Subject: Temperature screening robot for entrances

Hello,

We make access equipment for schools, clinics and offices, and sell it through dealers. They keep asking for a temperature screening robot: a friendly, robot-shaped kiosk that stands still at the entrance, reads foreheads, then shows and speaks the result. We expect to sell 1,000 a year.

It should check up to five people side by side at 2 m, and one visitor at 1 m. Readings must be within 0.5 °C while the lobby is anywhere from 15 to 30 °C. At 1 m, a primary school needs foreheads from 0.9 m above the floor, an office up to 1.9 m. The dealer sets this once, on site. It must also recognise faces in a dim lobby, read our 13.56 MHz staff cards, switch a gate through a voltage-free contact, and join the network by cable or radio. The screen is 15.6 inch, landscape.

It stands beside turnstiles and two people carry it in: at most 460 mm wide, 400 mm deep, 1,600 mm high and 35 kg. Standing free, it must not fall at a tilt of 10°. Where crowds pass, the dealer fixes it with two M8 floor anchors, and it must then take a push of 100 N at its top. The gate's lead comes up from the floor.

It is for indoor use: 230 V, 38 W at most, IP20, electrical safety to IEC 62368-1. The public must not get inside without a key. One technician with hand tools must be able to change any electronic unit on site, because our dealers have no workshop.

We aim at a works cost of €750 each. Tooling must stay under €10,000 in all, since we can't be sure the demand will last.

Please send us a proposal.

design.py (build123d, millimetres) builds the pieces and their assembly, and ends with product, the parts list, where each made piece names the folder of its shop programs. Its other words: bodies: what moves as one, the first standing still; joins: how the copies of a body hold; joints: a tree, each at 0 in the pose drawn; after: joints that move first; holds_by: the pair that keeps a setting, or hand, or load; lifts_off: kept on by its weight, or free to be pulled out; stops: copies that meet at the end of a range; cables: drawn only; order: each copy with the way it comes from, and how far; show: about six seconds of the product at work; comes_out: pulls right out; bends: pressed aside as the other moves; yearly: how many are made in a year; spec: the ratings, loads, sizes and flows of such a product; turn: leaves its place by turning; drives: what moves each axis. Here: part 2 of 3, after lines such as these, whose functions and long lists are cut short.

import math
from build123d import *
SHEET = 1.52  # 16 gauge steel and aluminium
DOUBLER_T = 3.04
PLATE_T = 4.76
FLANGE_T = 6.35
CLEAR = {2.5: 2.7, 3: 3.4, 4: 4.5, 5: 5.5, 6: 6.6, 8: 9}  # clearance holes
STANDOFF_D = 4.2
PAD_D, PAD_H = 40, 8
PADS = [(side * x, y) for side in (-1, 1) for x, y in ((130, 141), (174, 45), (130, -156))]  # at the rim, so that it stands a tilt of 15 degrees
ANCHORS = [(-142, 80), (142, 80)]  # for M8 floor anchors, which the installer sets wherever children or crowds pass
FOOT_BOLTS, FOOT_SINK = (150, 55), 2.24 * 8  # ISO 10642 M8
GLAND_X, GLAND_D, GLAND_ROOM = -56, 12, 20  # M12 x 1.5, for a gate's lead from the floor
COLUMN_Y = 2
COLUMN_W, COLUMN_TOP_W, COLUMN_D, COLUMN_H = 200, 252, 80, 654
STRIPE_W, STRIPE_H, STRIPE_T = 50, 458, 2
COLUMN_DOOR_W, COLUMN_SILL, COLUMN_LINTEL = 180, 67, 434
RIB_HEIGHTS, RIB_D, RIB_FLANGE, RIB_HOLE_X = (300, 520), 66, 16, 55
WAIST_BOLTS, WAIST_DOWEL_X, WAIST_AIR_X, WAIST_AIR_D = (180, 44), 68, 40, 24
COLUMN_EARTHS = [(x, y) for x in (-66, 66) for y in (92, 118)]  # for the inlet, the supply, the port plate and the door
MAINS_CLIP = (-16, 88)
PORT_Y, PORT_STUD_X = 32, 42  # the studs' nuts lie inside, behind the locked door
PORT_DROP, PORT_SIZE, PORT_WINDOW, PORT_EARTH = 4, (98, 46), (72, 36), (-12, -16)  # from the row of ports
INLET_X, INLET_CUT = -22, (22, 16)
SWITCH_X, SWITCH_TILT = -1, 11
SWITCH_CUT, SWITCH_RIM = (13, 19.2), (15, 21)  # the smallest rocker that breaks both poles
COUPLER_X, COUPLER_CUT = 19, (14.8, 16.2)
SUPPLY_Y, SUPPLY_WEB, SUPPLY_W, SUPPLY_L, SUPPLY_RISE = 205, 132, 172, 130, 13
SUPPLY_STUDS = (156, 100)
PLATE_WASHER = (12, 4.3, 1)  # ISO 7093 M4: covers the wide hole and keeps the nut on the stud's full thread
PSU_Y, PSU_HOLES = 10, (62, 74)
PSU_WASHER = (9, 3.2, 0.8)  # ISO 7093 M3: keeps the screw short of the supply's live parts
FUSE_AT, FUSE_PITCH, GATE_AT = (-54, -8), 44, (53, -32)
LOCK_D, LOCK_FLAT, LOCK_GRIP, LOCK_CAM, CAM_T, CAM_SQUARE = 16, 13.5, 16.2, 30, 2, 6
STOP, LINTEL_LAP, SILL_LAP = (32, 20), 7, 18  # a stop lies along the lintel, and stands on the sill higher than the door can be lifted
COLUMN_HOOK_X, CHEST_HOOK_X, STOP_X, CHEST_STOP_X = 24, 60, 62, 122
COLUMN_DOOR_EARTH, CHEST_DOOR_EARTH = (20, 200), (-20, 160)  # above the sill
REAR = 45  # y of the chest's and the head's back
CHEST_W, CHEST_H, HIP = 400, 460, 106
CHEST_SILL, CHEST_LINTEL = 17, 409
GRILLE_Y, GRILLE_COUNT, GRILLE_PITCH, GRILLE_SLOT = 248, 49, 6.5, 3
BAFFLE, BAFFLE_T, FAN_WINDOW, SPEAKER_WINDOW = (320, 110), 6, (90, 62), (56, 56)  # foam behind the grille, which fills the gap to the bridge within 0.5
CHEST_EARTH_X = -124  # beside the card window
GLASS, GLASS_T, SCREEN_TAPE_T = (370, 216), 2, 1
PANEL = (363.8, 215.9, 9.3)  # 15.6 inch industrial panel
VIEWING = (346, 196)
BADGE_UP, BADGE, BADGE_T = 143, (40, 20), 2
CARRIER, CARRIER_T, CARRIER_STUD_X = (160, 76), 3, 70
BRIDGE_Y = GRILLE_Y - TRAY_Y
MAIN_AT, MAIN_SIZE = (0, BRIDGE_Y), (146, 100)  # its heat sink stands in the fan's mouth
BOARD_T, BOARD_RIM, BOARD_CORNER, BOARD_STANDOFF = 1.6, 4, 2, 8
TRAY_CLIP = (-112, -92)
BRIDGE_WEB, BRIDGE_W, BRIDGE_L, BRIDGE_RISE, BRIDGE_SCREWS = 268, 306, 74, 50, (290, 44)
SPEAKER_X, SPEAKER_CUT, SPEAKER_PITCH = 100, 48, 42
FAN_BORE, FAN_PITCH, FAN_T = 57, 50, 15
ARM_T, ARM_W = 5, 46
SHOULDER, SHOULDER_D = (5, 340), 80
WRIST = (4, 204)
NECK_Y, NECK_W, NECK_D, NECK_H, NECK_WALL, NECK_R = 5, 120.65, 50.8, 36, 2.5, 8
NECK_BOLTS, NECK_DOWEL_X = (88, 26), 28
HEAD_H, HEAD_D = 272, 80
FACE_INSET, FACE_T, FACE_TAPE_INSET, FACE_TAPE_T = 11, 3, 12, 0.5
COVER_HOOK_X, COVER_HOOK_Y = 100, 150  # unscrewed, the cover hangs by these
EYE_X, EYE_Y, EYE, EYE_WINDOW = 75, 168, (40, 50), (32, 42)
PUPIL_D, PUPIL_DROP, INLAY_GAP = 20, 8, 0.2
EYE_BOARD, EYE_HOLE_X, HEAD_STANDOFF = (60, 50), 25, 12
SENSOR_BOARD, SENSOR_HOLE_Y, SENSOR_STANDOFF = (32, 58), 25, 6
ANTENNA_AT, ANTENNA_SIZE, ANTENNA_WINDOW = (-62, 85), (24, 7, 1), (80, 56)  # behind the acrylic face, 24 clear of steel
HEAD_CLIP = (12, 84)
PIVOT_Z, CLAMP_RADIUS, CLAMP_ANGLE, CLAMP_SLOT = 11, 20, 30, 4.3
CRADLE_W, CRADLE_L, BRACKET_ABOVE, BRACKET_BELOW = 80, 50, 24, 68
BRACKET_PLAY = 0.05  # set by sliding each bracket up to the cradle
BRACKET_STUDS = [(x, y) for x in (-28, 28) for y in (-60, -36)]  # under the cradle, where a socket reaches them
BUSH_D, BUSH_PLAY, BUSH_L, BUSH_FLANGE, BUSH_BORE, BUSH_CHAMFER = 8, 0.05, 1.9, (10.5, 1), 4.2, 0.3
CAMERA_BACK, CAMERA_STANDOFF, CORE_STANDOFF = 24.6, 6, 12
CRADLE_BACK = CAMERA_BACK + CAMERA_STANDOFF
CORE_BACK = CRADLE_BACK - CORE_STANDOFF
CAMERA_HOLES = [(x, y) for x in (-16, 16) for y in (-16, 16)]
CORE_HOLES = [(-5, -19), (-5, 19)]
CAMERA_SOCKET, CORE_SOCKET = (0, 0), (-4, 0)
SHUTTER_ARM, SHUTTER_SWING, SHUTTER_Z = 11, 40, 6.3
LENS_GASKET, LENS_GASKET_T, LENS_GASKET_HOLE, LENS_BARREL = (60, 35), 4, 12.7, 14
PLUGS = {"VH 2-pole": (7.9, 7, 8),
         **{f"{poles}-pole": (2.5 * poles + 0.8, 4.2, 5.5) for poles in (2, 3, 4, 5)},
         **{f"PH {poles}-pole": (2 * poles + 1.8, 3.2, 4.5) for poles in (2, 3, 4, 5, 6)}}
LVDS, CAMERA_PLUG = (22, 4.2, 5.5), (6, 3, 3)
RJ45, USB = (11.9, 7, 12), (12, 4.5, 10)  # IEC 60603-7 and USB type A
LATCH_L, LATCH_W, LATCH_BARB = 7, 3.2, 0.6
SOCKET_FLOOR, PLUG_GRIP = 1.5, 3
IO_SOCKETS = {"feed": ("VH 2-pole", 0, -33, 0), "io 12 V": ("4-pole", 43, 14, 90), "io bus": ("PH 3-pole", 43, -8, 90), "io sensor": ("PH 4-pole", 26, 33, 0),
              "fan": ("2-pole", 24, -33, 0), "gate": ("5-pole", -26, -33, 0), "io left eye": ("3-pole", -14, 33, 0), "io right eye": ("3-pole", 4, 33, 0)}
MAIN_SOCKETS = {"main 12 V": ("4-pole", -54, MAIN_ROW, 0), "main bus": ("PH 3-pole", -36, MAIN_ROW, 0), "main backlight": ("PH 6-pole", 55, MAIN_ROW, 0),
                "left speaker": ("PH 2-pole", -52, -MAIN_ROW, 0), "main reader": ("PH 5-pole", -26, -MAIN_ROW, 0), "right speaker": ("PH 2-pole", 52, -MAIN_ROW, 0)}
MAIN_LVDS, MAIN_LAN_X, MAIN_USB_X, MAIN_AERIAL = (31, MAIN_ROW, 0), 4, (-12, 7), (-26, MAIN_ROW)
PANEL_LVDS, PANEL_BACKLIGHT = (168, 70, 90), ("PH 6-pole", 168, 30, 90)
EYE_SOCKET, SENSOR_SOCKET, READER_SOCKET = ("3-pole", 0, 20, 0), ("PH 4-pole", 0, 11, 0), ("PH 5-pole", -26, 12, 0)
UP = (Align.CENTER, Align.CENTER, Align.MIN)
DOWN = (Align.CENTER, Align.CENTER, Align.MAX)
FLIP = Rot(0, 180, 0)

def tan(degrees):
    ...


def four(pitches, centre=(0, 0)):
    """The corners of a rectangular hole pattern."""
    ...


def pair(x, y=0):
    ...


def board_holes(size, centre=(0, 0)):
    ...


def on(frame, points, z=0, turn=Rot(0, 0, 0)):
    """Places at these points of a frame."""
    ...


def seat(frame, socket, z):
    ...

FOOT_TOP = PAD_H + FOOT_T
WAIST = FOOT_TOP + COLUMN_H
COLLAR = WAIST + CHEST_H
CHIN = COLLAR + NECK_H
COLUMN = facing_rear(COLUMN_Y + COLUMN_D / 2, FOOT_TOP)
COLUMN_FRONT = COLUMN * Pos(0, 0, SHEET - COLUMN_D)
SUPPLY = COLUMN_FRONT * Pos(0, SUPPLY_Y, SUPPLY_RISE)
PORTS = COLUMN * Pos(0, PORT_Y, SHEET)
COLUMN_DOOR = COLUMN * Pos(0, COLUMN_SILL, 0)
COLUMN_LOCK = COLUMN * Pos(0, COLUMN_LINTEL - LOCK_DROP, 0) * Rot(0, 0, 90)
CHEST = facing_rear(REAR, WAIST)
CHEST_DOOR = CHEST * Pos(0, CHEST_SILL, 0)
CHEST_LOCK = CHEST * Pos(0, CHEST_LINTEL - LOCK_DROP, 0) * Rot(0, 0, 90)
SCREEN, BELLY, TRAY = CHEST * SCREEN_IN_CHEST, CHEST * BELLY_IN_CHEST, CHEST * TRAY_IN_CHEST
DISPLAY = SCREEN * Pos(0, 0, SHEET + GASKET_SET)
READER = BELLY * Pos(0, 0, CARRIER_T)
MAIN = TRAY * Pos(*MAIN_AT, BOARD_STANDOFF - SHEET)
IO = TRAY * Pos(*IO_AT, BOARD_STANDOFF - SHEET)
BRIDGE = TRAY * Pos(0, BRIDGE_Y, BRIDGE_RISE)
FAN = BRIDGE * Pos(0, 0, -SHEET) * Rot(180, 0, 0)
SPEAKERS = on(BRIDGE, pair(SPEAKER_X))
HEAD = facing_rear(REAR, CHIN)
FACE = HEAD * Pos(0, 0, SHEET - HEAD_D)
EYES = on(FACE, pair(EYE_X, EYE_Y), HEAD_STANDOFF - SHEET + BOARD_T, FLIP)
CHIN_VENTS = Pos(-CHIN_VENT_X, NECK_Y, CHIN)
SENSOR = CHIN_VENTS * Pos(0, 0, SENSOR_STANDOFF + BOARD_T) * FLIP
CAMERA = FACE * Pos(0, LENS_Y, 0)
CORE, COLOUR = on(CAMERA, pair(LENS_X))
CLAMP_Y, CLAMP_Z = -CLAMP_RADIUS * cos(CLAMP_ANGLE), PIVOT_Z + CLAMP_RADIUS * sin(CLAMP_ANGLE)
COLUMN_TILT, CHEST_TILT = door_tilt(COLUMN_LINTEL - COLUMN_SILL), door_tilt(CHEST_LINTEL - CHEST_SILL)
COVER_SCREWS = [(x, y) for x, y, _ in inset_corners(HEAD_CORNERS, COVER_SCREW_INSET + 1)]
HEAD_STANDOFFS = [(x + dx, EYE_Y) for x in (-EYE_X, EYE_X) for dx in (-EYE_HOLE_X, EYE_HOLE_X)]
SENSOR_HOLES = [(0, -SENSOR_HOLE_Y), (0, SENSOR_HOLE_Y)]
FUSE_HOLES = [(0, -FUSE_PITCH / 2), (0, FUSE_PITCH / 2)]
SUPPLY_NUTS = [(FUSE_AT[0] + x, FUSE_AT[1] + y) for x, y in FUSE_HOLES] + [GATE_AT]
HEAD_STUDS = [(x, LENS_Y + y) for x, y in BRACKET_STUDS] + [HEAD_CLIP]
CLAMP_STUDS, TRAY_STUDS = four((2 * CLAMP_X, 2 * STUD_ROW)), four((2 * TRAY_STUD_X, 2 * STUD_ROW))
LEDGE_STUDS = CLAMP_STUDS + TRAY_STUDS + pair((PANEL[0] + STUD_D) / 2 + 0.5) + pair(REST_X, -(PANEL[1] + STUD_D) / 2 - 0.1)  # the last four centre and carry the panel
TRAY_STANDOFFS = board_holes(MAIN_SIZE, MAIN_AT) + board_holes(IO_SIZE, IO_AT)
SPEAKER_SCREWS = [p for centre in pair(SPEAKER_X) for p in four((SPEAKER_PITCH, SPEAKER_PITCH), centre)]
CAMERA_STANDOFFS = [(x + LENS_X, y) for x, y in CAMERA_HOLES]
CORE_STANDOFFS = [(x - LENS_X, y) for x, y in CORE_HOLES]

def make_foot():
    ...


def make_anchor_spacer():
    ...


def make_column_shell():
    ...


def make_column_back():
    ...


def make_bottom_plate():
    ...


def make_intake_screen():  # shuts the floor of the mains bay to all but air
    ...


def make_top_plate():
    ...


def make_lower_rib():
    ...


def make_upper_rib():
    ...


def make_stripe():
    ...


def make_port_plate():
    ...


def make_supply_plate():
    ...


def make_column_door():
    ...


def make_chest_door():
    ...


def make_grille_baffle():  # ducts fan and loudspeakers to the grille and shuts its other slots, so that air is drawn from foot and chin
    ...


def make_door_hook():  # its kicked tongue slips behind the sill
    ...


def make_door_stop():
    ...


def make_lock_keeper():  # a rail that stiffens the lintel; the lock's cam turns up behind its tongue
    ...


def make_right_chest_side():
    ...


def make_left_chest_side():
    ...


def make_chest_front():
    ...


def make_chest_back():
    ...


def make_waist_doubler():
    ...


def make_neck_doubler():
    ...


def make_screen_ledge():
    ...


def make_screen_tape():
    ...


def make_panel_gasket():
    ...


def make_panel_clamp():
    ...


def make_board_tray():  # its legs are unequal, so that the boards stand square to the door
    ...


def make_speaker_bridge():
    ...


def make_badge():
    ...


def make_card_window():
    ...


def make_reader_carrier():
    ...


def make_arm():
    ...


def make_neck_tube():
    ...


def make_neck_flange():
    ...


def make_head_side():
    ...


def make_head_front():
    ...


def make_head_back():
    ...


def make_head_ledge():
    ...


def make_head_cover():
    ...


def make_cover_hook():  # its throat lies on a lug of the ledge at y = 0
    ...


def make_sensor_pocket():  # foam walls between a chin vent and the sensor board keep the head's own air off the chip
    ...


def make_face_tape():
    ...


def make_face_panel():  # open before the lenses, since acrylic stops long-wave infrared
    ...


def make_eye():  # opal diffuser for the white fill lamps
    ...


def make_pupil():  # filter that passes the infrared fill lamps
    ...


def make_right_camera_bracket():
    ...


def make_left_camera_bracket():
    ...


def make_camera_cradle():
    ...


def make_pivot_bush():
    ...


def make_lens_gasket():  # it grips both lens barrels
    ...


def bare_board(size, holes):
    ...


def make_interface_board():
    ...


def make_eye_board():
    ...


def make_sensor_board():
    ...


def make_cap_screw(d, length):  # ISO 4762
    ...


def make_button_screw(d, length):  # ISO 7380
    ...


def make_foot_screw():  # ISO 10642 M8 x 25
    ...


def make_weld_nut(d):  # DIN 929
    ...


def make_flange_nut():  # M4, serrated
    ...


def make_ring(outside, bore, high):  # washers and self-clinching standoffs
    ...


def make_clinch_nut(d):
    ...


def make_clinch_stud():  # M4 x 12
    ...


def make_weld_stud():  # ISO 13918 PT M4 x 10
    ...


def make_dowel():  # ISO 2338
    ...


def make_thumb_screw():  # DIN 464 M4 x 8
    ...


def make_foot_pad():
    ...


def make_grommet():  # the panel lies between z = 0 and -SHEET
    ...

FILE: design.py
def make_cable_gland():
    with BuildPart() as gland:
        with BuildSketch(Plane.XZ):
            Polygon((0, -8), (GLAND_D / 2, -8), (GLAND_D / 2, 5.5), (8.4, 5.5), (8.4, 16), (6, 22), (0, 22), align=None)
        revolve(axis=Axis.Z)
        with BuildSketch():
            RegularPolygon(7.5, 6, major_radius=False)
        extrude(amount=3.5)
        Hole(3.25)
    return gland.part


CLIP_BORES, CLIP_BAND = (5, 8, 5), 1.2  # each fills with its bundle: 12 V and gate, head, mains


def clip_middle(bore):
    """Where a P-clip's bundle lies, from its screw hole."""
    return -8 - bore / 2, bore / 2 + CLIP_BAND


def make_cable_clip(bore):
    x, z = clip_middle(bore)
    with BuildPart() as clip:
        with BuildSketch(Plane.XZ):
            with Locations((x, z)):
                Circle(z)
            with Locations((x, 0)):
                Rectangle(5 - x, 2 * CLIP_BAND, align=(Align.MIN, Align.MIN))
            with Locations((x, z)):
                Circle(bore / 2, mode=Mode.SUBTRACT)
        extrude(amount=5, both=True)
        Hole(2.2)
    return clip.part


def make_ring_terminal():  # M4; its wire leaves along +x
    with BuildPart() as terminal:
        with BuildSketch():
            Circle(4)
            Rectangle(9, 2.8, align=(Align.MIN, Align.CENTER))
        extrude(amount=0.75)
        with BuildSketch(Plane.YZ.offset(7)):
            with Locations((0, 1.65)):
                Circle(2.15)
        extrude(amount=10)
        Hole(2.15)
    return terminal.part


TAB_T, TAB_L, MAINS_TAB_W, EARTH_TAB_W = 0.8, 7.5, 4.8, 6.3  # IEC 61210 push-on tabs
EARTH_BLADE = Pos(6, 0, TAB_T / 2) * Rot(0, 60, 0)  # the root of an earth tab's blade, which rises along z
RECEPTACLE_GAP, RECEPTACLE_L = 1, 17


def make_earth_tab():  # M4
    with BuildPart() as tab:
        with BuildSketch():
            Circle(4)
            Rectangle(EARTH_BLADE.position.X + 0.2, EARTH_TAB_W, align=(Align.MIN, Align.CENTER))
        extrude(amount=TAB_T)
        with Locations(EARTH_BLADE):
            Box(TAB_T, EARTH_TAB_W, TAB_L, align=UP)
        Hole(2.15)
    return tab.part


def make_receptacle(width):  # fully insulated; z = 0 at the root of its tab
    with BuildPart() as receptacle:
        with BuildSketch(Plane.XY.offset(RECEPTACLE_GAP)):
            RectangleRounded(4, width + 1.8, 1)
        extrude(amount=RECEPTACLE_L)
        Box(TAB_T - 0.04, width + 0.1, TAB_L + 0.5, align=UP, mode=Mode.SUBTRACT)  # its springs grip the tab
    return receptacle.part


def make_lock_barrel():
    with BuildPart() as barrel:
        Cylinder(LOCK_D / 2, LOCK_GRIP - 0.2, align=DOWN)
        Box(LOCK_D, LOCK_FLAT, 2 * LOCK_GRIP, mode=Mode.INTERSECT)
        Cylinder(9.5, 2, align=UP)
        chamfer(barrel.edges().group_by(Axis.Z)[-1], 0.8)
        Hole(5.55)
    return barrel.part


def make_lock_plug():
    with BuildPart() as plug:
        with Locations((0, 0, 2)):
            Cylinder(5.5, 2 + LOCK_GRIP, align=DOWN)
            Box(2.3, 6.8, 10, align=DOWN, mode=Mode.SUBTRACT)  # keyway
        with Locations((0, 0, -LOCK_GRIP)):
            Box(CAM_SQUARE, CAM_SQUARE, CAM_T - 0.2, align=DOWN)  # drives the cam
        with Locations((0, 0, -LOCK_GRIP - CAM_T)):
            Cylinder(2, 9, align=UP, mode=Mode.SUBTRACT)
    return plug.part


def make_lock_cam():  # locked, it points to +x
    with BuildPart() as cam:
        with BuildSketch(Plane.XY.offset(-LOCK_GRIP)) as outline:
            Circle(6.5)
            Rectangle(LOCK_CAM, 13, align=(Align.MIN, Align.CENTER))
            fillet(outline.vertices().group_by(Axis.X)[-1], 3)
            Rectangle(CAM_SQUARE + 0.1, CAM_SQUARE + 0.1, mode=Mode.SUBTRACT)
        extrude(amount=-CAM_T)
    return cam.part


def make_lock_nut():
    with BuildPart() as nut:
        with BuildSketch(Plane.XY.offset(-SHEET)):
            RegularPolygon(9.5, 6, major_radius=False)
            Circle(LOCK_D / 2 + 0.05, mode=Mode.SUBTRACT)
        extrude(amount=-2.5)
    return nut.part


# Bought electrics

def snap_body(cut, rim, depth):
    """A snap-in panel part: rim in front, body behind, and a barb above and below that springs out behind the sheet."""
    edge = cut[1] / 2
    with BuildPart() as body:
        with BuildSketch():
            RectangleRounded(*rim, 1)
        extrude(amount=1.5)
        Box(cut[0] - 0.3, cut[1] - 0.3, depth, align=DOWN)
        with BuildSketch(Plane.YZ):
            Polygon((edge - 0.2, -SHEET - 0.1), (edge - 0.2, -7), (edge + 0.5, -SHEET - 0.1), align=None)
            mirror(about=Plane.YZ)
        extrude(amount=2, both=True)
    return body.part


INLET_DEPTH, INLET_PINS = 18, [(-5, -2), (0, 2.5), (5, -2)]  # IEC 60320 C6: live, earth, neutral
SWITCH_DEPTH, SWITCH_TABS = 12.5, [(x, y) for y in (-6.9, 0) for x in (-3.3, 3.3)]  # live and neutral in, live and neutral out
COUPLER_DEPTH = 30


def make_mains_inlet():
    with BuildPart() as inlet:
        add(snap_body(INLET_CUT, (25, 19), INLET_DEPTH))
        with Locations([(x, y, 1.5) for x, y in INLET_PINS]):
            Hole(4.3, 16)
        with Locations([(x, y, -1) for x, y in INLET_PINS]):
            Cylinder(1.2, 15, align=DOWN)
        with Locations([(x, y, -INLET_DEPTH) for x, y in INLET_PINS]):
            Box(TAB_T, MAINS_TAB_W, TAB_L, align=DOWN)
    return inlet.part


def make_switch_housing():
    with BuildPart() as housing:
        add(snap_body(SWITCH_CUT, SWITCH_RIM, SWITCH_DEPTH))
        with Locations((0, 0, -4)):
            Box(10.8, 16.4, 10, align=UP, mode=Mode.SUBTRACT)
        with Locations(Location((0, 0, 0.75), (0, 90, 0))):
            Cylinder(0.65, 12.1, mode=Mode.SUBTRACT)
        with Locations([(x, y, -SWITCH_DEPTH) for x, y in SWITCH_TABS]):
            Box(TAB_T, MAINS_TAB_W, TAB_L, align=DOWN)
    return housing.part


def make_switch_rocker():
    r, top = 8, 1.05
    with BuildPart() as rocker:
        with BuildSketch(Plane.YZ):
            Circle(r)
            Polygon((0, top), (-r, top + r * tan(SWITCH_TILT)), (-r, -2), (r, -2), (r, top + r * tan(SWITCH_TILT)), align=None, mode=Mode.INTERSECT)
        extrude(amount=5.25, both=True)
        Cylinder(0.6, 12, rotation=(0, 90, 0))
    return rocker.part


def make_network_coupler():  # an RJ45 socket (IEC 60603-7) at each end
    with BuildPart() as coupler:
        add(snap_body(COUPLER_CUT, (17, 19), COUPLER_DEPTH))
        with Locations((0, 0, 1.5), (0, 0, RJ45[2] - COUPLER_DEPTH)):
            Box(*RJ45, align=DOWN, mode=Mode.SUBTRACT)
        with Locations((0, -4.5, 1.5)):
            Box(6, 3, RJ45[2], align=DOWN, mode=Mode.SUBTRACT)  # the latch's way
        with Locations((0, -RJ45[1] / 2, RJ45[2] - COUPLER_DEPTH)):
            Box(LATCH_W + 0.4, 2, LATCH_L + 0.1, align=DOWN, mode=Mode.SUBTRACT)  # the inner plug's catch
    return coupler.part


PSU = (82, 99, 30)
PSU_TERMINALS = {name: (-33.25 + 9.5 * k, 8.5 - PSU[1] / 2) for k, name in enumerate(("live", "neutral", "earth", "minus", "plus"))}
PSU_TERMINAL_Z = 19.5


def make_power_supply():  # its terminals face down
    with BuildPart() as supply:
        Box(PSU[0], PSU[1], 2, align=UP)
        with Locations((0, 8.5)):
            Box(PSU[0], PSU[1] - 17, PSU[2], align=UP)
        with Locations((0, 8.5, PSU[2])), GridLocations(8, 8, 8, 8):
            Hole(2.5, 2)
        with Locations(PSU_TERMINALS["earth"]), Locations((0, 1)):
            Box(49, 15, PSU_TERMINAL_Z - 2.5, align=UP)
            with GridLocations(9.5, 0, 6, 1):
                Box(1.5, 15, PSU[2] - 5, align=UP)
        with Locations(list(PSU_TERMINALS.values())):
            Cylinder(3.3, PSU_TERMINAL_Z, align=UP)
        with Locations(four(PSU_HOLES)):
            Cylinder(1.5, 3, align=UP, mode=Mode.SUBTRACT)
    return supply.part


def make_terminal_cover():  # the supply's own clear cover; the wires pass under its lip
    with BuildPart() as cover:
        with Locations((PSU_TERMINALS["earth"][0], -PSU[1] / 2, PSU[2] - 0.5)):
            Box(49, 17, 1.2, align=(Align.CENTER, Align.MIN, Align.MAX))
            Box(49, 1.2, 7, align=(Align.CENTER, Align.MIN, Align.MAX))
    return cover.part


FUSE_BLOCK, FUSE_WELL, FUSE_Z, FUSE_WIRE_Z, FUSE_TERMINAL_Y = (12, 36, 18), (7, 22), 8, 9, 14.5


def make_fuse_holder():  # shock-safe: clips and terminal screws lie deep in its body
    with BuildPart() as holder:
        Box(FUSE_BLOCK[0], FUSE_PITCH + 8, 2, align=UP)
        Box(*FUSE_BLOCK, align=UP)
        with Locations((0, 0, 2)):
            Box(*FUSE_WELL, FUSE_BLOCK[2], align=UP, mode=Mode.SUBTRACT)
        with Locations((0, -8), (0, 8)):
            Box(6, 5, FUSE_Z + 1.4, align=UP)  # spring clips
        with Locations((0, 0, FUSE_Z)):
            Cylinder(2.6, FUSE_WELL[1], rotation=(90, 0, 0), mode=Mode.SUBTRACT)
        for side in (-1, 1):
            with Locations((0, side * FUSE_TERMINAL_Y, FUSE_BLOCK[2])):
                Hole(2, 5)  # down to a terminal screw
            with Locations((0, side * FUSE_BLOCK[1] / 2, FUSE_WIRE_Z)):
                Cylinder(1.5, 10, rotation=(90, 0, 0), mode=Mode.SUBTRACT)  # a wire's way in
        with Locations(FUSE_HOLES):
            Hole(1.6)
    return holder.part


def make_fuse_carrier():  # shuts the holder's well, and draws the fuse out of its clips
    with BuildPart() as carrier:
        with Locations((0, 0, FUSE_BLOCK[2])):
            Box(FUSE_BLOCK[0], FUSE_WELL[1] + 2, 2, align=UP)
            Box(3, FUSE_WELL[1] - 6, 9, align=UP)  # grip
            Box(FUSE_WELL[0] - 0.1, 8, FUSE_BLOCK[2] - FUSE_Z + 4, align=DOWN)
        with Locations((0, 0, FUSE_Z)):
            Cylinder(2.65, 8, rotation=(90, 0, 0), mode=Mode.SUBTRACT)
    return carrier.part


def make_fuse():  # IEC 60127, 5 x 20
    with BuildPart() as fuse:
        Cylinder(2.4, 20, rotation=(90, 0, 0))
        with Locations((0, -7.5), (0, 7.5)):
            Cylinder(2.6, 5, rotation=(90, 0, 0))
    return fuse.part


GATE_POLE_X, GATE_WIRE_Z, GATE_L = 6, 4, 17


def make_gate_terminal():  # two poles, with the fixing screw between them
    with BuildPart() as strip:
        Box(2 * GATE_POLE_X, 7, 2, align=UP)
        with Locations(pair(GATE_POLE_X)):
            Box(6, GATE_L, 7, align=UP)
        with Locations(four((2 * GATE_POLE_X, 9))):
            Cylinder(2.9, 13, align=UP)
        with Locations([(x, y, 13) for x, y in four((2 * GATE_POLE_X, 9))]):
            Hole(2, 3)
        with Locations([(x, 0, GATE_WIRE_Z) for x, _ in pair(GATE_POLE_X)]):
            Cylinder(1.4, GATE_L, rotation=(90, 0, 0), mode=Mode.SUBTRACT)
        Hole(1.6)
    return strip.part


def make_socket(plug):  # upright and shrouded, with a slit that keys the plug
    wide, thick, deep = plug
    with BuildPart() as socket:
        Box(wide + 1.6, thick + 1.6, deep + SOCKET_FLOOR, align=UP)
        with Locations((0, 0, SOCKET_FLOOR)):
            Box(*plug, align=UP, mode=Mode.SUBTRACT)
        with Locations((0, thick / 2, SOCKET_FLOOR)):
            Box(1.2, 2, deep, align=UP, mode=Mode.SUBTRACT)
    return socket.part


def make_plug(plug):
    wide, thick, deep = plug
    with BuildPart() as housing:
        Box(wide, thick + 0.04, deep + PLUG_GRIP, align=UP)  # held by friction
        chamfer(housing.edges().group_by(Axis.Z)[0], 0.3)
        with Locations((0, thick / 2, 1)):
            Box(1, 1.2, deep, align=UP)  # key
    return housing.part


BOOT_L = 14


def make_data_plug(plug):  # RJ45 or USB A, with its moulded boot
    wide, thick, deep = plug
    with BuildPart() as housing:
        Box(wide, thick + (0.04 if plug == USB else -0.1), deep + 1, align=UP)  # USB is held by the socket's springs
        chamfer(housing.edges().group_by(Axis.Z)[0], 0.3)
        if plug == RJ45:
            with BuildSketch(Plane.YZ):
                Polygon((0.2 - thick / 2, 1), (0.2 - thick / 2, LATCH_L), (-thick / 2 - LATCH_BARB, LATCH_L), align=None)
            extrude(amount=LATCH_W / 2, both=True)
        with BuildSketch(Plane.XY.offset(deep + 1)):
            RectangleRounded(wide + 2, thick + 2.5, 2)
        extrude(amount=BOOT_L - 1)
    return housing.part


def make_cover_glass():
    with BuildPart() as glass:
        with BuildSketch():
            RectangleRounded(*GLASS, 2)
        extrude(amount=GLASS_T)
    return glass.part


def make_display_panel():
    with BuildPart() as panel:
        Box(*PANEL, align=UP)
        Box(*VIEWING, 0.5, align=UP, mode=Mode.SUBTRACT)  # the active area lies just behind the bezel
    return panel.part


def make_main_board():
    return bare_board(MAIN_SIZE, board_holes(MAIN_SIZE))


def make_heat_sink():  # on the processor
    with BuildPart() as sink:
        Box(16, 16, 1.5, align=UP)
        with Locations((0, 0, 1.5)):
            Box(41.2, 40, 2.5, align=UP)
            with GridLocations(5, 0, 9, 1):
                Box(1.2, 40, 12, align=UP)
    return sink.part


def make_data_socket(plug, high):  # lies on the board; its mouth is at y = 0 and opens to +y
    wide, thick, deep = plug
    with BuildPart() as socket:
        Box(wide + 3, deep + 4, high, align=(Align.CENTER, Align.MAX, Align.MIN))
        with Locations((0, 0, high / 2)):
            Box(wide, deep, thick, align=(Align.CENTER, Align.MAX, Align.CENTER), mode=Mode.SUBTRACT)
        if plug == RJ45:
            with Locations((0, -deep, (high + thick) / 2)):
                Box(LATCH_W + 0.4, LATCH_L + 0.1, 2, align=(Align.CENTER, Align.MIN, Align.CENTER), mode=Mode.SUBTRACT)  # the plug's catch
    return socket.part


LAN_H, USB_H, READER_T = 13, 8, 3


def make_slab(*size):  # card reader, antenna and the antenna's socket
    with BuildPart() as slab:
        Box(*size, align=UP)
    return slab.part


SPEAKER_BASKET, SPEAKER_TAGS, SPEAKER_TAG_Z = 18, [(-3, -22), (3, -22)], -19.5


def make_speaker_frame():
    mouth, floor = SPEAKER_CUT / 2 - 1.5, SPEAKER_CUT / 2 - 4
    with BuildPart() as frame:
        with BuildSketch(Plane.XZ):
            Polygon((0, -SPEAKER_BASKET), (floor, -SPEAKER_BASKET), (mouth + 0.9, 0), (mouth + 0.9, 0.8), (mouth, 0.8), (floor - 0.9, 0.8 - SPEAKER_BASKET), (0, 0.8 - SPEAKER_BASKET), align=None)
        revolve(axis=Axis.Z)
        with Locations((0, 0, -9)), PolarLocations(floor, 4):
            Box(12, 18, 9, mode=Mode.SUBTRACT)
        with BuildSketch():
            RectangleRounded(52, 52, 5)
            Circle(mouth, mode=Mode.SUBTRACT)
            with Locations(four((SPEAKER_PITCH, SPEAKER_PITCH))):
                Circle(CLEAR[3] / 2, mode=Mode.SUBTRACT)
        extrude(amount=0.8)
        with Locations((0, 0, -SPEAKER_BASKET)):
            Cylinder(19, 14, align=DOWN)  # magnet and pole plates
        with Locations([(x, y + 2, SPEAKER_TAG_Z) for x, y in SPEAKER_TAGS]):
            Box(2.4, 6, 0.5)
    return frame.part


def make_speaker_cone():
    rim = SPEAKER_CUT / 2
    with BuildPart() as cone:
        with BuildSketch(Plane.XZ):
            with BuildLine():
                for z in (0.8, 1.2):
                    Line((rim, z), (rim - 2, z))
                    ThreePointArc((rim - 2, z), (rim - 4, z + 1.4), (rim - 6, z))
                    Line((rim - 6, z), (8, z - 14))
                    ThreePointArc((8, z - 14), (4, z - 12), (0, z - 11.3))
                Line((rim, 0.8), (rim, 1.2))
                Line((0, -10.5), (0, -10.1))
            make_face()
        revolve(axis=Axis.Z)
    return cone.part


FAN_SIDE, FAN_HUB, FAN_STRUT = 60, 29, 2.4


def make_fan_frame():  # blows toward -z
    with BuildPart() as frame:
        with BuildSketch():
            RectangleRounded(FAN_SIDE, FAN_SIDE, 4)
            Circle(FAN_BORE / 2, mode=Mode.SUBTRACT)
        extrude(amount=FAN_T)
        Cylinder(FAN_HUB / 2, FAN_STRUT, align=UP)
        with PolarLocations((FAN_BORE + FAN_HUB) / 4, 3, -90):
            Box((FAN_BORE - FAN_HUB) / 2 + 2, 3.8, FAN_STRUT, align=UP)
        with Locations(four((FAN_PITCH, FAN_PITCH))):
            Hole(2.15)
    return frame.part


def make_fan_rotor():
    low, high, tip = FAN_STRUT + 0.4, FAN_T - 0.5, FAN_BORE / 2 - 0.8
    with BuildPart() as rotor:
        with Locations((0, 0, (low + high) / 2)):
            with PolarLocations((tip + FAN_HUB / 2) / 2 - 1, 7):
                Box(tip - FAN_HUB / 2 + 6, 15, 0.9, rotation=(40, 0, 0))
            Cylinder(tip, high - low, mode=Mode.INTERSECT)
            Cylinder(FAN_HUB / 2, high - low)
    return rotor.part


def make_colour_camera():  # z = 0 at the front of its M12 lens
    with BuildPart() as camera:
        Cylinder(LENS_BARREL / 2, 14, align=UP)
        Cone(5.5, 3, 1.5, align=UP, mode=Mode.SUBTRACT)
        with Locations((0, 0, 14)):
            Box(17, 17, CAMERA_BACK - 14, align=UP)
        with Locations((0, 0, CAMERA_BACK)):
            Box(38, 38, BOARD_T, align=DOWN)
        with Locations(CAMERA_HOLES):
            Hole(CLEAR[2.5] / 2)
    return camera.part


def make_thermal_core():  # hood, shutter chamber, shutter motor, lens, detector and carrier board
    chamber, pivot = SHUTTER_Z + 0.8, (0, -SHUTTER_ARM)
    with BuildPart() as core:
        Cylinder(LENS_BARREL / 2, SHUTTER_Z - 1.3, align=UP)
        with Locations((0, -3.5, SHUTTER_Z - 1.3), (0, -3.5, chamber)):
            Box(23, 23, 1, align=UP)
        with Locations((0, 7, SHUTTER_Z - 1.3)):
            Box(23, 2, 3, align=UP)
        for side, angle in ((-1, 0), (1, SHUTTER_SWING)):
            with Locations(Pos(*pivot, SHUTTER_Z - 1) * Rot(0, 0, angle) * Pos(-side * 1.8, 4.5)):
                Cylinder(0.6, 2, align=UP)  # the blade's two stops
        with Locations((0, 0, chamber)):
            Box(12.7, 12.7, CORE_BACK - chamber, align=UP)
        with Locations((*pivot, chamber)):
            Cylinder(3, 7, align=UP)
            Hole(0.55, 4)
        with Locations((0, 0, CORE_BACK)):
            Box(20, 44, BOARD_T, align=DOWN)
        Cylinder(5, SHUTTER_Z, align=UP, mode=Mode.SUBTRACT)
        Cylinder(2.5, chamber + 2, align=UP, mode=Mode.SUBTRACT)
        with Locations(CORE_HOLES):
            Hole(CLEAR[2.5] / 2)
    return core.part


def make_shutter_blade():  # arm and disc, on the motor's shaft
    with BuildPart() as blade:
        with BuildSketch():
            Circle(2)
            Rectangle(2.4, SHUTTER_ARM, align=(Align.CENTER, Align.MIN))
            with Locations((0, SHUTTER_ARM)):
                Circle(3.75)
        extrude(amount=0.5)
        Cylinder(0.5, 4.5, align=UP)
    return blade.part


# Places that the assembly, the cables and the order of assembly share
FOOT_BOLT_POINTS = four(FOOT_BOLTS, (0, COLUMN_Y))
RIB_Y = COLUMN_Y - COLUMN_D / 2 + SHEET + RIB_D / 2
RIBS = [Pos(0, RIB_Y, FOOT_TOP + height) for height in RIB_HEIGHTS]
DOUBLED = SHEET + DOUBLER_T
WAIST_JOINT = Pos(0, COLUMN_Y, WAIST)
NECK_JOINTS = [Pos(0, NECK_Y, COLLAR) * FLIP, Pos(0, NECK_Y, CHIN)]  # z points out of the neck
LINTELS = [COLUMN * Pos(0, COLUMN_LINTEL, -SHEET), CHEST * Pos(0, CHEST_LINTEL, -SHEET)]
STOPS = [place for sill, lintel, x in zip((COLUMN_DOOR, CHEST_DOOR), LINTELS, (STOP_X, CHEST_STOP_X))
         for place in on(sill, pair(x, SILL_LAP - STOP[0] / 2), -SHEET, Rot(0, 0, 90)) + on(lintel, pair(x, STOP[1] / 2 - LINTEL_LAP))]
HOOKS = on(COLUMN_DOOR, pair(COLUMN_HOOK_X), -SHEET) + on(CHEST_DOOR, pair(CHEST_HOOK_X), -SHEET)
EARTHS = [*on(COLUMN_FRONT, COLUMN_EARTHS), PORTS * Pos(*PORT_EARTH, -SHEET) * FLIP, BELLY * Pos(CHEST_EARTH_X, 0),
          COLUMN_DOOR * Pos(*COLUMN_DOOR_EARTH, -SHEET) * FLIP, CHEST_DOOR * Pos(*CHEST_DOOR_EARTH, -SHEET) * FLIP]
EARTH_RINGS = [place * Pos(0, 0, 1.8) * Rot(0, 0, turn) for place, turn in zip(EARTHS, (-90, 0, 180, 180, 180, 0, -90, -90))]
EARTH_EYES, EARTH_TABS = EARTH_RINGS[:6], EARTH_RINGS[6:]  # the doors' leads pull off their tabs
SUPPLY_FEET = on(SUPPLY, four(SUPPLY_STUDS), -SUPPLY_RISE)
PSU_SEAT = SUPPLY * Pos(0, PSU_Y)
PSU_SCREWS = on(PSU_SEAT, four(PSU_HOLES), -SHEET, FLIP)
INLET, SWITCH, COUPLER = on(PORTS, [(INLET_X, 0), (SWITCH_X, 0), (COUPLER_X, 0)])
PORT_STUDS = on(PORTS, pair(PORT_STUD_X), -SHEET, FLIP)
MAINS_TABS = on(INLET, INLET_PINS, -INLET_DEPTH, FLIP) + on(SWITCH, SWITCH_TABS, -SWITCH_DEPTH, FLIP)
ARM_SIDES = [Location(Plane((x, 0, WAIST), x_dir=(0, 1, 0), z_dir=(1, 0, 0))) for x in (-CHEST_W / 2 - ARM_T, CHEST_W / 2)]
ARM_SCREWS = on(ARM_SIDES[0], (SHOULDER, WRIST), 0, FLIP) + on(ARM_SIDES[1], (SHOULDER, WRIST), ARM_T)
CLIPS = [TRAY * Pos(*TRAY_CLIP) * Rot(0, 0, 180), FACE * Pos(*HEAD_CLIP), COLUMN_FRONT * Pos(*MAINS_CLIP, 1)]
EARS = [CAMERA * Pos(side * CRADLE_W / 2, 0, 0) * Rot(0, side * 90, 0) for side in (-1, 1)]  # z points out of the cradle's ears
PIVOTS = [ear * Pos(-side * PIVOT_Z, 0) for ear, side in zip(EARS, (-1, 1))]
CLAMPS = [ear * Pos(-side * CLAMP_Z, CLAMP_Y) for ear, side in zip(EARS, (-1, 1))]
SHUTTER = CORE * Pos(0, -SHUTTER_ARM, SHUTTER_Z)
ANTENNA = FACE * Pos(*ANTENNA_AT, -SHEET - FACE_TAPE_T)
LAN_SOCKET = MAIN * Pos(MAIN_LAN_X, -MAIN_SIZE[1] / 2, BOARD_T) * Rot(0, 0, 180)
USB_SOCKETS = on(MAIN, [(x, MAIN_SIZE[1] / 2) for x in MAIN_USB_X], BOARD_T)
LAN_PLUGS = [COUPLER * Pos(0, 0, RJ45[2] - COUPLER_DEPTH) * FLIP, LAN_SOCKET * Pos(0, -RJ45[2], LAN_H / 2) * Rot(-90, 0, 0)]
USB_PLUGS = [socket * Pos(0, -USB[2], USB_H / 2) * Rot(-90, 0, 0) for socket in USB_SOCKETS]
SOCKETS = {  # the board that carries it, its plug and its place
    **{use: ("Interface board-1", at[0], seat(IO, at, BOARD_T)) for use, at in IO_SOCKETS.items()},
    **{use: ("Main board-1", at[0], seat(MAIN, at, BOARD_T)) for use, at in MAIN_SOCKETS.items()},
    "backlight": ("Display panel-1", PANEL_BACKLIGHT[0], seat(DISPLAY, PANEL_BACKLIGHT, PANEL[2])),
    "reader": ("Card reader-1", READER_SOCKET[0], seat(READER, READER_SOCKET, READER_T)),
    "sensor": ("Sensor board-1", SENSOR_SOCKET[0], seat(SENSOR, SENSOR_SOCKET, 0) * FLIP),
    "left eye": ("Eye board-1", EYE_SOCKET[0], seat(EYES[0], EYE_SOCKET, 0) * FLIP),
    "right eye": ("Eye board-2", EYE_SOCKET[0], seat(EYES[1], EYE_SOCKET, 0) * FLIP)}
LVDS_SOCKETS = [seat(MAIN, MAIN_LVDS, BOARD_T), seat(DISPLAY, PANEL_LVDS, PANEL[2])]
CAMERA_SOCKETS = [CORE * Pos(*CORE_SOCKET, CORE_BACK), COLOUR * Pos(*CAMERA_SOCKET, CAMERA_BACK)]


def lift(z):
    return Pos(0, 0, z)


if __name__ == "__main__":
    weld_stud, clinch_stud, flange_nut, dowel = make_weld_stud(), make_clinch_stud(), make_flange_nut(), make_dowel()
    clinch_nut_m3, clinch_nut_m4 = make_clinch_nut(3), make_clinch_nut(4)
    screw_m3, screw_m4, camera_screw = make_button_screw(3, 6), make_button_screw(4, 8), make_button_screw(2.5, 5)
    washer_m4 = make_ring(9, 4.3, 0.8)
    plugged = lift(SOCKET_FLOOR)

    def at(places, piece, shift=Pos()):
        return [place * shift * piece for place in places]

    def seats(kind):
        return [place for _, plug, place in SOCKETS.values() if plug == kind]

    assembly = Compound(children=[
        lift(PAD_H) * make_foot(),  # Foot-1
        *at(on(Pos(), PADS, PAD_H), make_foot_pad()),  # Foot pad
        *at(on(Pos(), ANCHORS, PAD_H - FLANGE_T), make_anchor_spacer()),  # Anchor spacer
        *at(on(Pos(), FOOT_BOLT_POINTS, PAD_H, FLIP), make_foot_screw()),  # Foot screw
        Pos(GLAND_X, COLUMN_Y, FOOT_TOP) * make_cable_gland(),  # Cable gland-1

        COLUMN * make_column_shell(),  # Column shell-1
        COLUMN * make_column_back(),  # Column back-1
        Pos(0, COLUMN_Y, FOOT_TOP) * make_bottom_plate(),  # Bottom plate-1
        Pos(0, COLUMN_Y, FOOT_TOP + PLATE_T) * make_intake_screen(),  # Intake screen-1
        *at(on(Pos(), FOOT_BOLT_POINTS, FOOT_TOP + PLATE_T), make_weld_nut(8)),  # Weld nut M8
        WAIST_JOINT * lift(-PLATE_T) * make_top_plate(),  # Top plate-1
        *at(on(WAIST_JOINT, four(WAIST_BOLTS), -PLATE_T, FLIP), make_weld_nut(6)),  # Weld nut M6
        RIBS[0] * make_lower_rib(),  # Lower rib-1
        RIBS[1] * make_upper_rib(),  # Upper rib-1
        COLUMN * lift(-COLUMN_D - STRIPE_T) * make_stripe(),  # Stripe-1

        PORTS * make_port_plate(),  # Port plate-1
        INLET * make_mains_inlet(),  # Mains inlet-1
        SWITCH * make_switch_housing(),  # Switch housing-1
        SWITCH * lift(0.75) * Rot(SWITCH_TILT, 0, 0) * make_switch_rocker(),  # Switch rocker-1
        *at(MAINS_TABS, make_receptacle(MAINS_TAB_W)),  # Mains receptacle
        COUPLER * make_network_coupler(),  # Network coupler-1
        SUPPLY * make_supply_plate(),  # Supply plate-1
        PSU_SEAT * make_power_supply(),  # Power supply-1
        PSU_SEAT * make_terminal_cover(),  # Terminal cover-1
        *at(PSU_SCREWS, make_ring(*PSU_WASHER)),  # Supply washer
        *at(PSU_SCREWS, make_button_screw(3, 4), lift(PSU_WASHER[2])),  # Supply screw
        SUPPLY * Pos(*FUSE_AT) * make_fuse_holder(),  # Fuse holder-1
        SUPPLY * Pos(*FUSE_AT) * make_fuse_carrier(),  # Fuse carrier-1
        SUPPLY * Pos(*FUSE_AT, FUSE_Z) * make_fuse(),  # Fuse-1
        SUPPLY * Pos(*GATE_AT) * make_gate_terminal(),  # Gate terminal-1

        COLUMN_DOOR * make_column_door(),  # Column door-1
        CHEST_DOOR * make_chest_door(),  # Chest door-1
        *at(HOOKS, make_door_hook()),  # Door hook
        CHEST * Pos(0, GRILLE_Y, -SHEET - BAFFLE_T) * make_grille_baffle(),  # Grille baffle-1
        *at(STOPS, make_door_stop()),  # Door stop
        *at(LINTELS, make_lock_keeper()),  # Lock keeper
        *at([COLUMN_LOCK, CHEST_LOCK], make_lock_barrel()),  # Lock barrel
        *at([COLUMN_LOCK, CHEST_LOCK], make_lock_plug()),  # Lock plug
        *at([COLUMN_LOCK, CHEST_LOCK], make_lock_nut()),  # Lock nut
        *at([COLUMN_LOCK, CHEST_LOCK], make_lock_cam()),  # Lock cam
        *at([COLUMN_LOCK, CHEST_LOCK], washer_m4, lift(-LOCK_GRIP - CAM_T) * FLIP),  # Cam washer
        *at([COLUMN_LOCK, CHEST_LOCK], screw_m4, lift(-LOCK_GRIP - CAM_T - 0.8) * FLIP),  # Cam screw

        CHEST * make_right_chest_side(),  # Right chest side-1
        CHEST * make_left_chest_side(),  # Left chest side-1
        CHEST * make_chest_front(),  # Chest front-1
        CHEST * make_chest_back(),  # Chest back-1
        WAIST_JOINT * lift(SHEET) * make_waist_doubler(),  # Waist doubler-1
        *at(on(WAIST_JOINT, four(WAIST_BOLTS), DOUBLED), make_cap_screw(6, 16)),  # Waist screw
        *at(ARM_SIDES, make_arm()),  # Arm
        *at(ARM_SCREWS, make_button_screw(4, 10)),  # Arm screw
        SCREEN * make_screen_ledge(),  # Screen ledge-1
        SCREEN * lift(-SCREEN_TAPE_T) * make_screen_tape(),  # Screen tape-1
        SCREEN * lift(-SCREEN_TAPE_T - GLASS_T) * make_cover_glass(),  # Cover glass-1
        SCREEN * lift(SHEET) * make_panel_gasket(),  # Panel gasket-1
        DISPLAY * make_display_panel(),  # Display panel-1
        *at([SCREEN * Pos(x, y, SHEET) * Rot(0, 0, 180 * (y < 0)) for x, y in CLAMP_STUDS], make_panel_clamp()),  # Panel clamp

        SCREEN * Pos(0, BADGE_UP, -SHEET - BADGE_T) * make_badge(),  # Badge-1
        BELLY * make_card_window(),  # Card window-1
        BELLY * make_reader_carrier(),  # Reader carrier-1
        READER * make_slab(76, 46, READER_T),  # Card reader-1

        TRAY * make_board_tray(),  # Board tray-1
        *at(on(TRAY, TRAY_STANDOFFS, -SHEET), make_ring(STANDOFF_D, 3, BOARD_STANDOFF)),  # Tray standoff
        MAIN * make_main_board(),  # Main board-1
        MAIN * lift(BOARD_T) * make_heat_sink(),  # Heat sink-1
        LAN_SOCKET * make_data_socket(RJ45, LAN_H),  # Network socket-1
        *at(USB_SOCKETS, make_data_socket(USB, USB_H)),  # USB socket
        MAIN * Pos(*MAIN_AERIAL, BOARD_T) * make_slab(3, 3, 2.5),  # Antenna socket-1
        IO * make_interface_board(),  # Interface board-1
        BRIDGE * make_speaker_bridge(),  # Speaker bridge-1
        *at(SPEAKERS, make_speaker_frame()),  # Loudspeaker
        *at(SPEAKERS, make_speaker_cone()),  # Loudspeaker cone
        FAN * make_fan_frame(),  # Fan frame-1
        FAN * make_fan_rotor(),  # Fan rotor-1
        *at(on(BRIDGE, four((FAN_PITCH, FAN_PITCH))), make_button_screw(4, 25)),  # Fan screw

        Pos(0, NECK_Y, COLLAR) * make_neck_tube(),  # Neck tube-1
        *at(NECK_JOINTS, make_neck_flange(), lift(-FLANGE_T)),  # Neck flange
        *at(NECK_JOINTS, make_neck_doubler(), lift(SHEET)),  # Neck doubler
        *at([p for joint in NECK_JOINTS for p in on(joint, four(NECK_BOLTS), DOUBLED)], make_cap_screw(5, 12)),  # Neck screw

        *at([HEAD, HEAD * lift(-HEAD_D) * FLIP], make_head_side()),  # Head side
        FACE * make_head_front(),  # Head front-1
        HEAD * make_head_back(),  # Head back-1
        HEAD * lift(-SHEET) * make_head_ledge(),  # Head ledge-1
        HEAD * make_head_cover(),  # Head cover-1
        *at(on(HEAD, pair(COVER_HOOK_X, COVER_HOOK_Y + 0.1), -SHEET), make_cover_hook()),  # Cover hook
        *at(on(HEAD, COVER_SCREWS), screw_m3),  # Cover screw
        FACE * lift(-SHEET - FACE_TAPE_T) * make_face_tape(),  # Face tape-1
        FACE * lift(-SHEET - FACE_TAPE_T - FACE_T) * make_face_panel(),  # Face panel-1
        *at(on(FACE, pair(EYE_X, EYE_Y), -SHEET - FACE_TAPE_T - FACE_T), make_eye()),  # Eye
        *at(on(FACE, pair(EYE_X, EYE_Y - PUPIL_DROP), -SHEET - FACE_TAPE_T - FACE_T), make_pupil()),  # Pupil
        *at(on(FACE, HEAD_STANDOFFS, -SHEET), make_ring(STANDOFF_D, 3, HEAD_STANDOFF)),  # Head standoff
        *at(EYES, make_eye_board()),  # Eye board
        ANTENNA * make_slab(*ANTENNA_SIZE),  # Antenna-1
        *at(on(CHIN_VENTS, SENSOR_HOLES), make_ring(STANDOFF_D, 3, SENSOR_STANDOFF)),  # Sensor standoff
        CHIN_VENTS * lift(SHEET) * make_sensor_pocket(),  # Sensor pocket-1
        SENSOR * make_sensor_board(),  # Sensor board-1

        CAMERA * make_lens_gasket(),  # Lens gasket-1
        CAMERA * make_left_camera_bracket(),  # Left camera bracket-1
        CAMERA * make_right_camera_bracket(),  # Right camera bracket-1
        CAMERA * make_camera_cradle(),  # Camera cradle-1
        *at(PIVOTS, make_pivot_bush()),  # Pivot bush
        *at(CLAMPS, make_thumb_screw(), lift(BRACKET_PLAY + SHEET)),  # Clamp screw
        *at(on(CAMERA, CAMERA_STANDOFFS, CRADLE_BACK, FLIP), make_ring(STANDOFF_D, 2.5, CAMERA_STANDOFF)),  # Camera standoff
        *at(on(CAMERA, CORE_STANDOFFS, CRADLE_BACK, FLIP), make_ring(STANDOFF_D, 2.5, CORE_STANDOFF)),  # Core standoff
        COLOUR * make_colour_camera(),  # Colour camera-1
        CORE * make_thermal_core(),  # Thermal core-1
        SHUTTER * Rot(0, 0, SHUTTER_SWING) * make_shutter_blade(),  # Shutter blade-1
        *at(on(CAMERA, CAMERA_STANDOFFS, CAMERA_BACK - BOARD_T, FLIP) + on(CAMERA, CORE_STANDOFFS, CORE_BACK - BOARD_T, FLIP), camera_screw),  # Camera screw

        *at(on(WAIST_JOINT, pair(WAIST_DOWEL_X), -PLATE_T) + [p for joint in NECK_JOINTS for p in on(joint, pair(NECK_DOWEL_X), -FLANGE_T)], dowel),  # Dowel
        *at([RIBS[0] * Pos(-RIB_HOLE_X, 0)] + [joint * lift(SHEET) for joint in (WAIST_JOINT, *NECK_JOINTS)], make_grommet()),  # Grommet
        *at(SUPPLY_FEET + on(BELLY, pair(CARRIER_STUD_X)) + [COLUMN_FRONT * Pos(*MAINS_CLIP)] + PORT_STUDS, weld_stud),  # Weld stud
        *at(EARTHS, weld_stud),  # Earth stud
        *at(EARTHS, washer_m4, lift(1)),  # Earth washer
        *at(EARTH_EYES, make_ring_terminal()),  # Earth terminal
        *at(EARTH_TABS, make_earth_tab()),  # Earth tab
        *at(EARTH_TABS, make_receptacle(EARTH_TAB_W), EARTH_BLADE),  # Earth receptacle
        *at(EARTH_EYES, flange_nut, lift(0.75)),  # Earth nut
        *at(EARTH_TABS, flange_nut, lift(TAB_T)),  # Earth nut
        *at(on(SCREEN, LEDGE_STUDS) + on(TRAY, [TRAY_CLIP], -SHEET) + on(FACE, HEAD_STUDS, -SHEET), clinch_stud),  # Clinch stud
        CLIPS[0] * make_cable_clip(CLIP_BORES[0]),  # Supply clip-1
        CLIPS[1] * make_cable_clip(CLIP_BORES[1]),  # Head clip-1
        CLIPS[2] * make_cable_clip(CLIP_BORES[2]),  # Mains clip-1
        *at(on(READER, pair(CARRIER_STUD_X)), flange_nut),  # Carrier nut

        *at(SUPPLY_FEET + PORT_STUDS, make_ring(*PLATE_WASHER), lift(SHEET)),  # Plate washer
        *at(SUPPLY_FEET, flange_nut, lift(SHEET + PLATE_WASHER[2])),  # Flange nut
        *at(on(SCREEN, CLAMP_STUDS + TRAY_STUDS, 2 * SHEET), flange_nut),  # Flange nut
        *at(on(FAN, four((FAN_PITCH, FAN_PITCH)), FAN_T), flange_nut),  # Flange nut
        *at(on(CAMERA, BRACKET_STUDS, SHEET), flange_nut),  # Flange nut
        *at(CLIPS, flange_nut, lift(2 * CLIP_BAND)),  # Flange nut
        *at(PORT_STUDS, flange_nut, lift(SHEET + PLATE_WASHER[2])),  # Flange nut
        *at(on(HEAD, COVER_SCREWS, -2 * SHEET, FLIP), clinch_nut_m3),  # Clinch nut M3
        *at(on(SUPPLY, SUPPLY_NUTS, -SHEET, FLIP) + on(BRIDGE, SPEAKER_SCREWS, -SHEET, FLIP), clinch_nut_m3),  # Clinch nut M3
        *at(ARM_SCREWS, clinch_nut_m4, lift(-ARM_T - SHEET) * FLIP),  # Clinch nut M4
        *at(on(TRAY, four(BRIDGE_SCREWS, (0, BRIDGE_Y)), -SHEET, FLIP), clinch_nut_m4),  # Clinch nut M4
        *at(PIVOTS + CLAMPS, clinch_nut_m4, lift(-SHEET) * FLIP),  # Clinch nut M4
        *at(on(SUPPLY, SUPPLY_NUTS, 2) + on(BRIDGE, SPEAKER_SCREWS, 0.8), screw_m3),  # Screw M3
        *at(on(TRAY, TRAY_STANDOFFS, BOARD_STANDOFF - SHEET + BOARD_T) + on(FACE, HEAD_STANDOFFS, HEAD_STANDOFF - SHEET + BOARD_T), screw_m3),  # Screw M3
        *at(on(CHIN_VENTS, SENSOR_HOLES, SENSOR_STANDOFF + BOARD_T), screw_m3),  # Screw M3
        *at(on(BRIDGE, four(BRIDGE_SCREWS), SHEET - BRIDGE_RISE), screw_m4),  # Screw M4
        *at(PIVOTS, screw_m4, lift(BUSH_L + BUSH_FLANGE[1])),  # Screw M4

        *at(seats("VH 2-pole"), make_socket(PLUGS["VH 2-pole"])),  # Socket VH 2-pole
        *at(seats("VH 2-pole"), make_plug(PLUGS["VH 2-pole"]), plugged),  # Plug VH 2-pole
        *at(seats("2-pole"), make_socket(PLUGS["2-pole"])),  # Socket 2-pole
        *at(seats("2-pole"), make_plug(PLUGS["2-pole"]), plugged),  # Plug 2-pole
        *at(seats("3-pole"), make_socket(PLUGS["3-pole"])),  # Socket 3-pole
        *at(seats("3-pole"), make_plug(PLUGS["3-pole"]), plugged),  # Plug 3-pole
        *at(seats("4-pole"), make_socket(PLUGS["4-pole"])),  # Socket 4-pole
        *at(seats("4-pole"), make_plug(PLUGS["4-pole"]), plugged),  # Plug 4-pole
        *at(seats("5-pole"), make_socket(PLUGS["5-pole"])),  # Socket 5-pole
        *at(seats("5-pole"), make_plug(PLUGS["5-pole"]), plugged),  # Plug 5-pole
        *at(seats("PH 2-pole"), make_socket(PLUGS["PH 2-pole"])),  # Socket PH 2-pole
        *at(seats("PH 2-pole"), make_plug(PLUGS["PH 2-pole"]), plugged),  # Plug PH 2-pole
        *at(seats("PH 3-pole"), make_socket(PLUGS["PH 3-pole"])),  # Socket PH 3-pole
        *at(seats("PH 3-pole"), make_plug(PLUGS["PH 3-pole"]), plugged),  # Plug PH 3-pole
        *at(seats("PH 4-pole"), make_socket(PLUGS["PH 4-pole"])),  # Socket PH 4-pole
        *at(seats("PH 4-pole"), make_plug(PLUGS["PH 4-pole"]), plugged),  # Plug PH 4-pole
        *at(seats("PH 5-pole"), make_socket(PLUGS["PH 5-pole"])),  # Socket PH 5-pole
        *at(seats("PH 5-pole"), make_plug(PLUGS["PH 5-pole"]), plugged),  # Plug PH 5-pole
        *at(seats("PH 6-pole"), make_socket(PLUGS["PH 6-pole"])),  # Socket PH 6-pole
        *at(seats("PH 6-pole"), make_plug(PLUGS["PH 6-pole"]), plugged),  # Plug PH 6-pole
        *at(LVDS_SOCKETS, make_socket(LVDS)),  # LVDS socket
        *at(LVDS_SOCKETS, make_plug(LVDS), plugged),  # LVDS plug
        *at(CAMERA_SOCKETS, make_socket(CAMERA_PLUG)),  # Camera socket
        *at(CAMERA_SOCKETS, make_plug(CAMERA_PLUG), plugged),  # Camera plug
        *at(LAN_PLUGS, make_data_plug(RJ45)),  # Network plug
        *at(USB_PLUGS, make_data_plug(USB)),  # USB plug
    ])


def point(frame, x=0, y=0, z=0):
    return [round(v, 3) for v in (frame * Pos(x, y, z)).position]


def way(frame, x=0, y=0, z=1):
    return [round(v, 5) for v in ((frame * Pos(x, y, z)).position - frame.position).normalized()]


def n(piece, first, last=None):
    """The copies of a piece from first to last."""
    return [f"{piece}-{k}" for k in range(first, (last or first) + 1)]


def fitted(part, *wanted):
    """The copies of the "Socket" or "Plug" on these boards or for these uses; all of them if none is named."""
    kinds = [kind for _, kind, _ in SOCKETS.values()]
    return [f"{part} {kind}-{kinds[:k].count(kind)}" for k, (use, (board, kind, _)) in enumerate(SOCKETS.items(), 1) if not wanted or use in wanted or board in wanted]


def join(how, base, *copies):
    return [[base, copy, how] for some in copies for copy in ([some] if isinstance(some, str) else some)]


def each(how, these, those):
    return [[a, b, how] for a, b in zip(these, those, strict=True)]


def put(copies, side=None, travel=30):
    copies = [copies] if isinstance(copies, str) else copies
    return {"put": copies, "from": side, "travel": travel} if side else {"put": copies}


def via(copies, *moves):
    """A step round a corner; each move is a way and a length, from the place outward."""
    return {**put(copies), "path": [[round(v * length, 3) for v in side] for side, length in moves]}


def group(name, *steps):
    return {"group": name, "steps": list(steps)}


def thread(male, d, start, end, x=0, y=0):
    return {"male": male, "d": d, "pitch": {2.5: 0.45, 3: 0.5, 4: 0.7, 5: 0.8, 6: 1, 8: 1.25, 12: 1.5, 16: 1}[d], "from": [x, y, start], "to": [x, y, end]}


def made(names, material, finish, **more):
    return {name: {"folder": name.lower().replace(" ", "_"), "material": material, "finish": finish, **more} for name in names.split(", ")}


def bought(name, material, finish, grams, **more):
    return {"bought": name, "material": material, "finish": finish, "grams": grams, **more}


WHITE = "#f4f5f7 paint"
LOCK = "wafer cam lock M16 x 16, quarter turn, square drive"
ROCKER = "rectangular rocker switch 21 x 15, cut-out 19.2 x 13, 2-pole, 6 A 250 V"
MAINS_UNIT = "enclosed power supply 230 V to 12 V 50 W, 4.2 A, 99 x 82 x 30"
FUSE_UNIT = "shock-safe fuse holder 5 x 20 with pull-out carrier and sunk screw terminals, 250 V"
AMPERES = {"VH": 10, "XH": 3, "PH": 2}
COMPUTER = "Android main board 146 x 100, four cores, 12 V 10 W, with LVDS, amplifier and radio"
SPEAKER = "loudspeaker 52 mm square, 32 deep, 8 ohm 5 W"
BLOWER = "fan 60 x 60 x 15 with brushless motor, 12 V 1.6 W, 28 m3/h"
IMAGER = "thermal camera core 160 x 120, 56 degrees, USB 5 V 0.6 W, with shutter motor and calibration memory"
FORE, AFT, ABOVE, BELOW, LEFT, RIGHT = [0, -1, 0], [0, 1, 0], [0, 0, 1], [0, 0, -1], [-1, 0, 0], [1, 0, 0]
BEHIND_SCREEN, BEFORE_SCREEN, BEHIND_BELLY = way(SCREEN), way(SCREEN, z=-1), way(BELLY)
DOORS = [(1, "column", COLUMN_DOOR, COLUMN_LOCK, COLUMN_TILT), (2, "chest", CHEST_DOOR, CHEST_LOCK, CHEST_TILT)]
BRIDGE_PLUGS = fitted("Plug", "fan", "left speaker", "right speaker")
OUT, OFF_STUDS = (AFT, 120), (BEHIND_SCREEN, 15)  # out through a rear opening, and off the screen's studs


def lead(d, colour, *corners, ends_on="frame", free=1):
    """A cable from corner to corner, with bends of 3.3 diameters; its last `free` corners and its end lie on the body ends_on."""
    corners = [Vector(*c) for c in corners]
    ways = [(b - a).normalized() for a, b in zip(corners, corners[1:])]
    through = [("frame", corners[0], ways[0])]
    for k, (corner, before, after) in enumerate(zip(corners[1:], ways, ways[1:]), 1):
        body, reach = ends_on if k >= len(ways) - free else "frame", 3.3 * d * tan(before.get_angle(after) / 2)
        through += [(body, corner - before * reach, before), (body, corner + after * reach, after)] if reach > 0.4 else [(body, corner, after)]
    through.append((ends_on, corners[-1], ways[-1]))
    return {"d": d, "finish": colour + " plastic", "through": [[body, [round(v, 2) for v in at], [round(v, 4) for v in along]] for body, at, along in through]}


def column(*points):
    return [point(COLUMN, *p) for p in points]


def chest(*points):
    return [point(CHEST, *p) for p in points]


def head(*points):
    return [point(FACE, *p) for p in points]


def tail(socket, kind, rise, x=0):
    """Out of the back of a plug, as far as the first bend."""
    top = SOCKET_FLOOR + kind[2] + PLUG_GRIP
    return [point(socket, x, 0, top), point(socket, x, 0, top + rise)]


def plug(use, rise, x=0):
    _, kind, socket = SOCKETS[use]
    return tail(socket, PLUGS[kind], rise, x)


def boot(place, kind, rise):
    return [point(place, z=kind[2] + BOOT_L), point(place, z=kind[2] + BOOT_L + rise)]


def tab(root, rise):
    return [point(root, z=RECEPTACLE_GAP + RECEPTACLE_L + out) for out in (0, rise)]


def ring(k, rise):
    return [point(EARTH_RINGS[k], 17, 0, 1.65), point(EARTH_RINGS[k], 17 + rise, 0, 1.65)]


def terminal(name, drop, aside=0):
    x, y = PSU_TERMINALS[name]
    return [point(PSU_SEAT, x + aside, y - down, PSU_TERMINAL_Z - 1.2) for down in (3.3, drop)]


def fuse(side, rise):
    return [point(SUPPLY, FUSE_AT[0], FUSE_AT[1] + side * y, FUSE_WIRE_Z) for y in (FUSE_BLOCK[1] / 2 - 5, FUSE_BLOCK[1] / 2 + rise)]


def riser(x, z, start):
    """Up through the lower rib's grommet, the upper rib's window and the waist, x and z off their middles."""
    rib_z = RIB_Y - COLUMN.position.Y + z
    return column((RIB_HOLE_X + x, start, rib_z), (RIB_HOLE_X + x, RIB_HEIGHTS[0] + 30, rib_z), (x, RIB_HEIGHTS[1], z - COLUMN_D / 2), (x, COLUMN_H + 35, z - COLUMN_D / 2))


def neck(x, z):
    return chest((x, CHEST_H - 14, NECK_Y - REAR + z), (x, CHEST_H + NECK_H + 18, NECK_Y - REAR + z))


def clip(k, x, z):
    """Through a P-clip, x and z off its middle."""
    across, high = clip_middle(CLIP_BORES[k])
    middle = (CLIPS[k] * Pos(across, 0, high)).position
    return [[middle.X - x, middle.Y + z, middle.Z + up] for up in (-16, 16)]
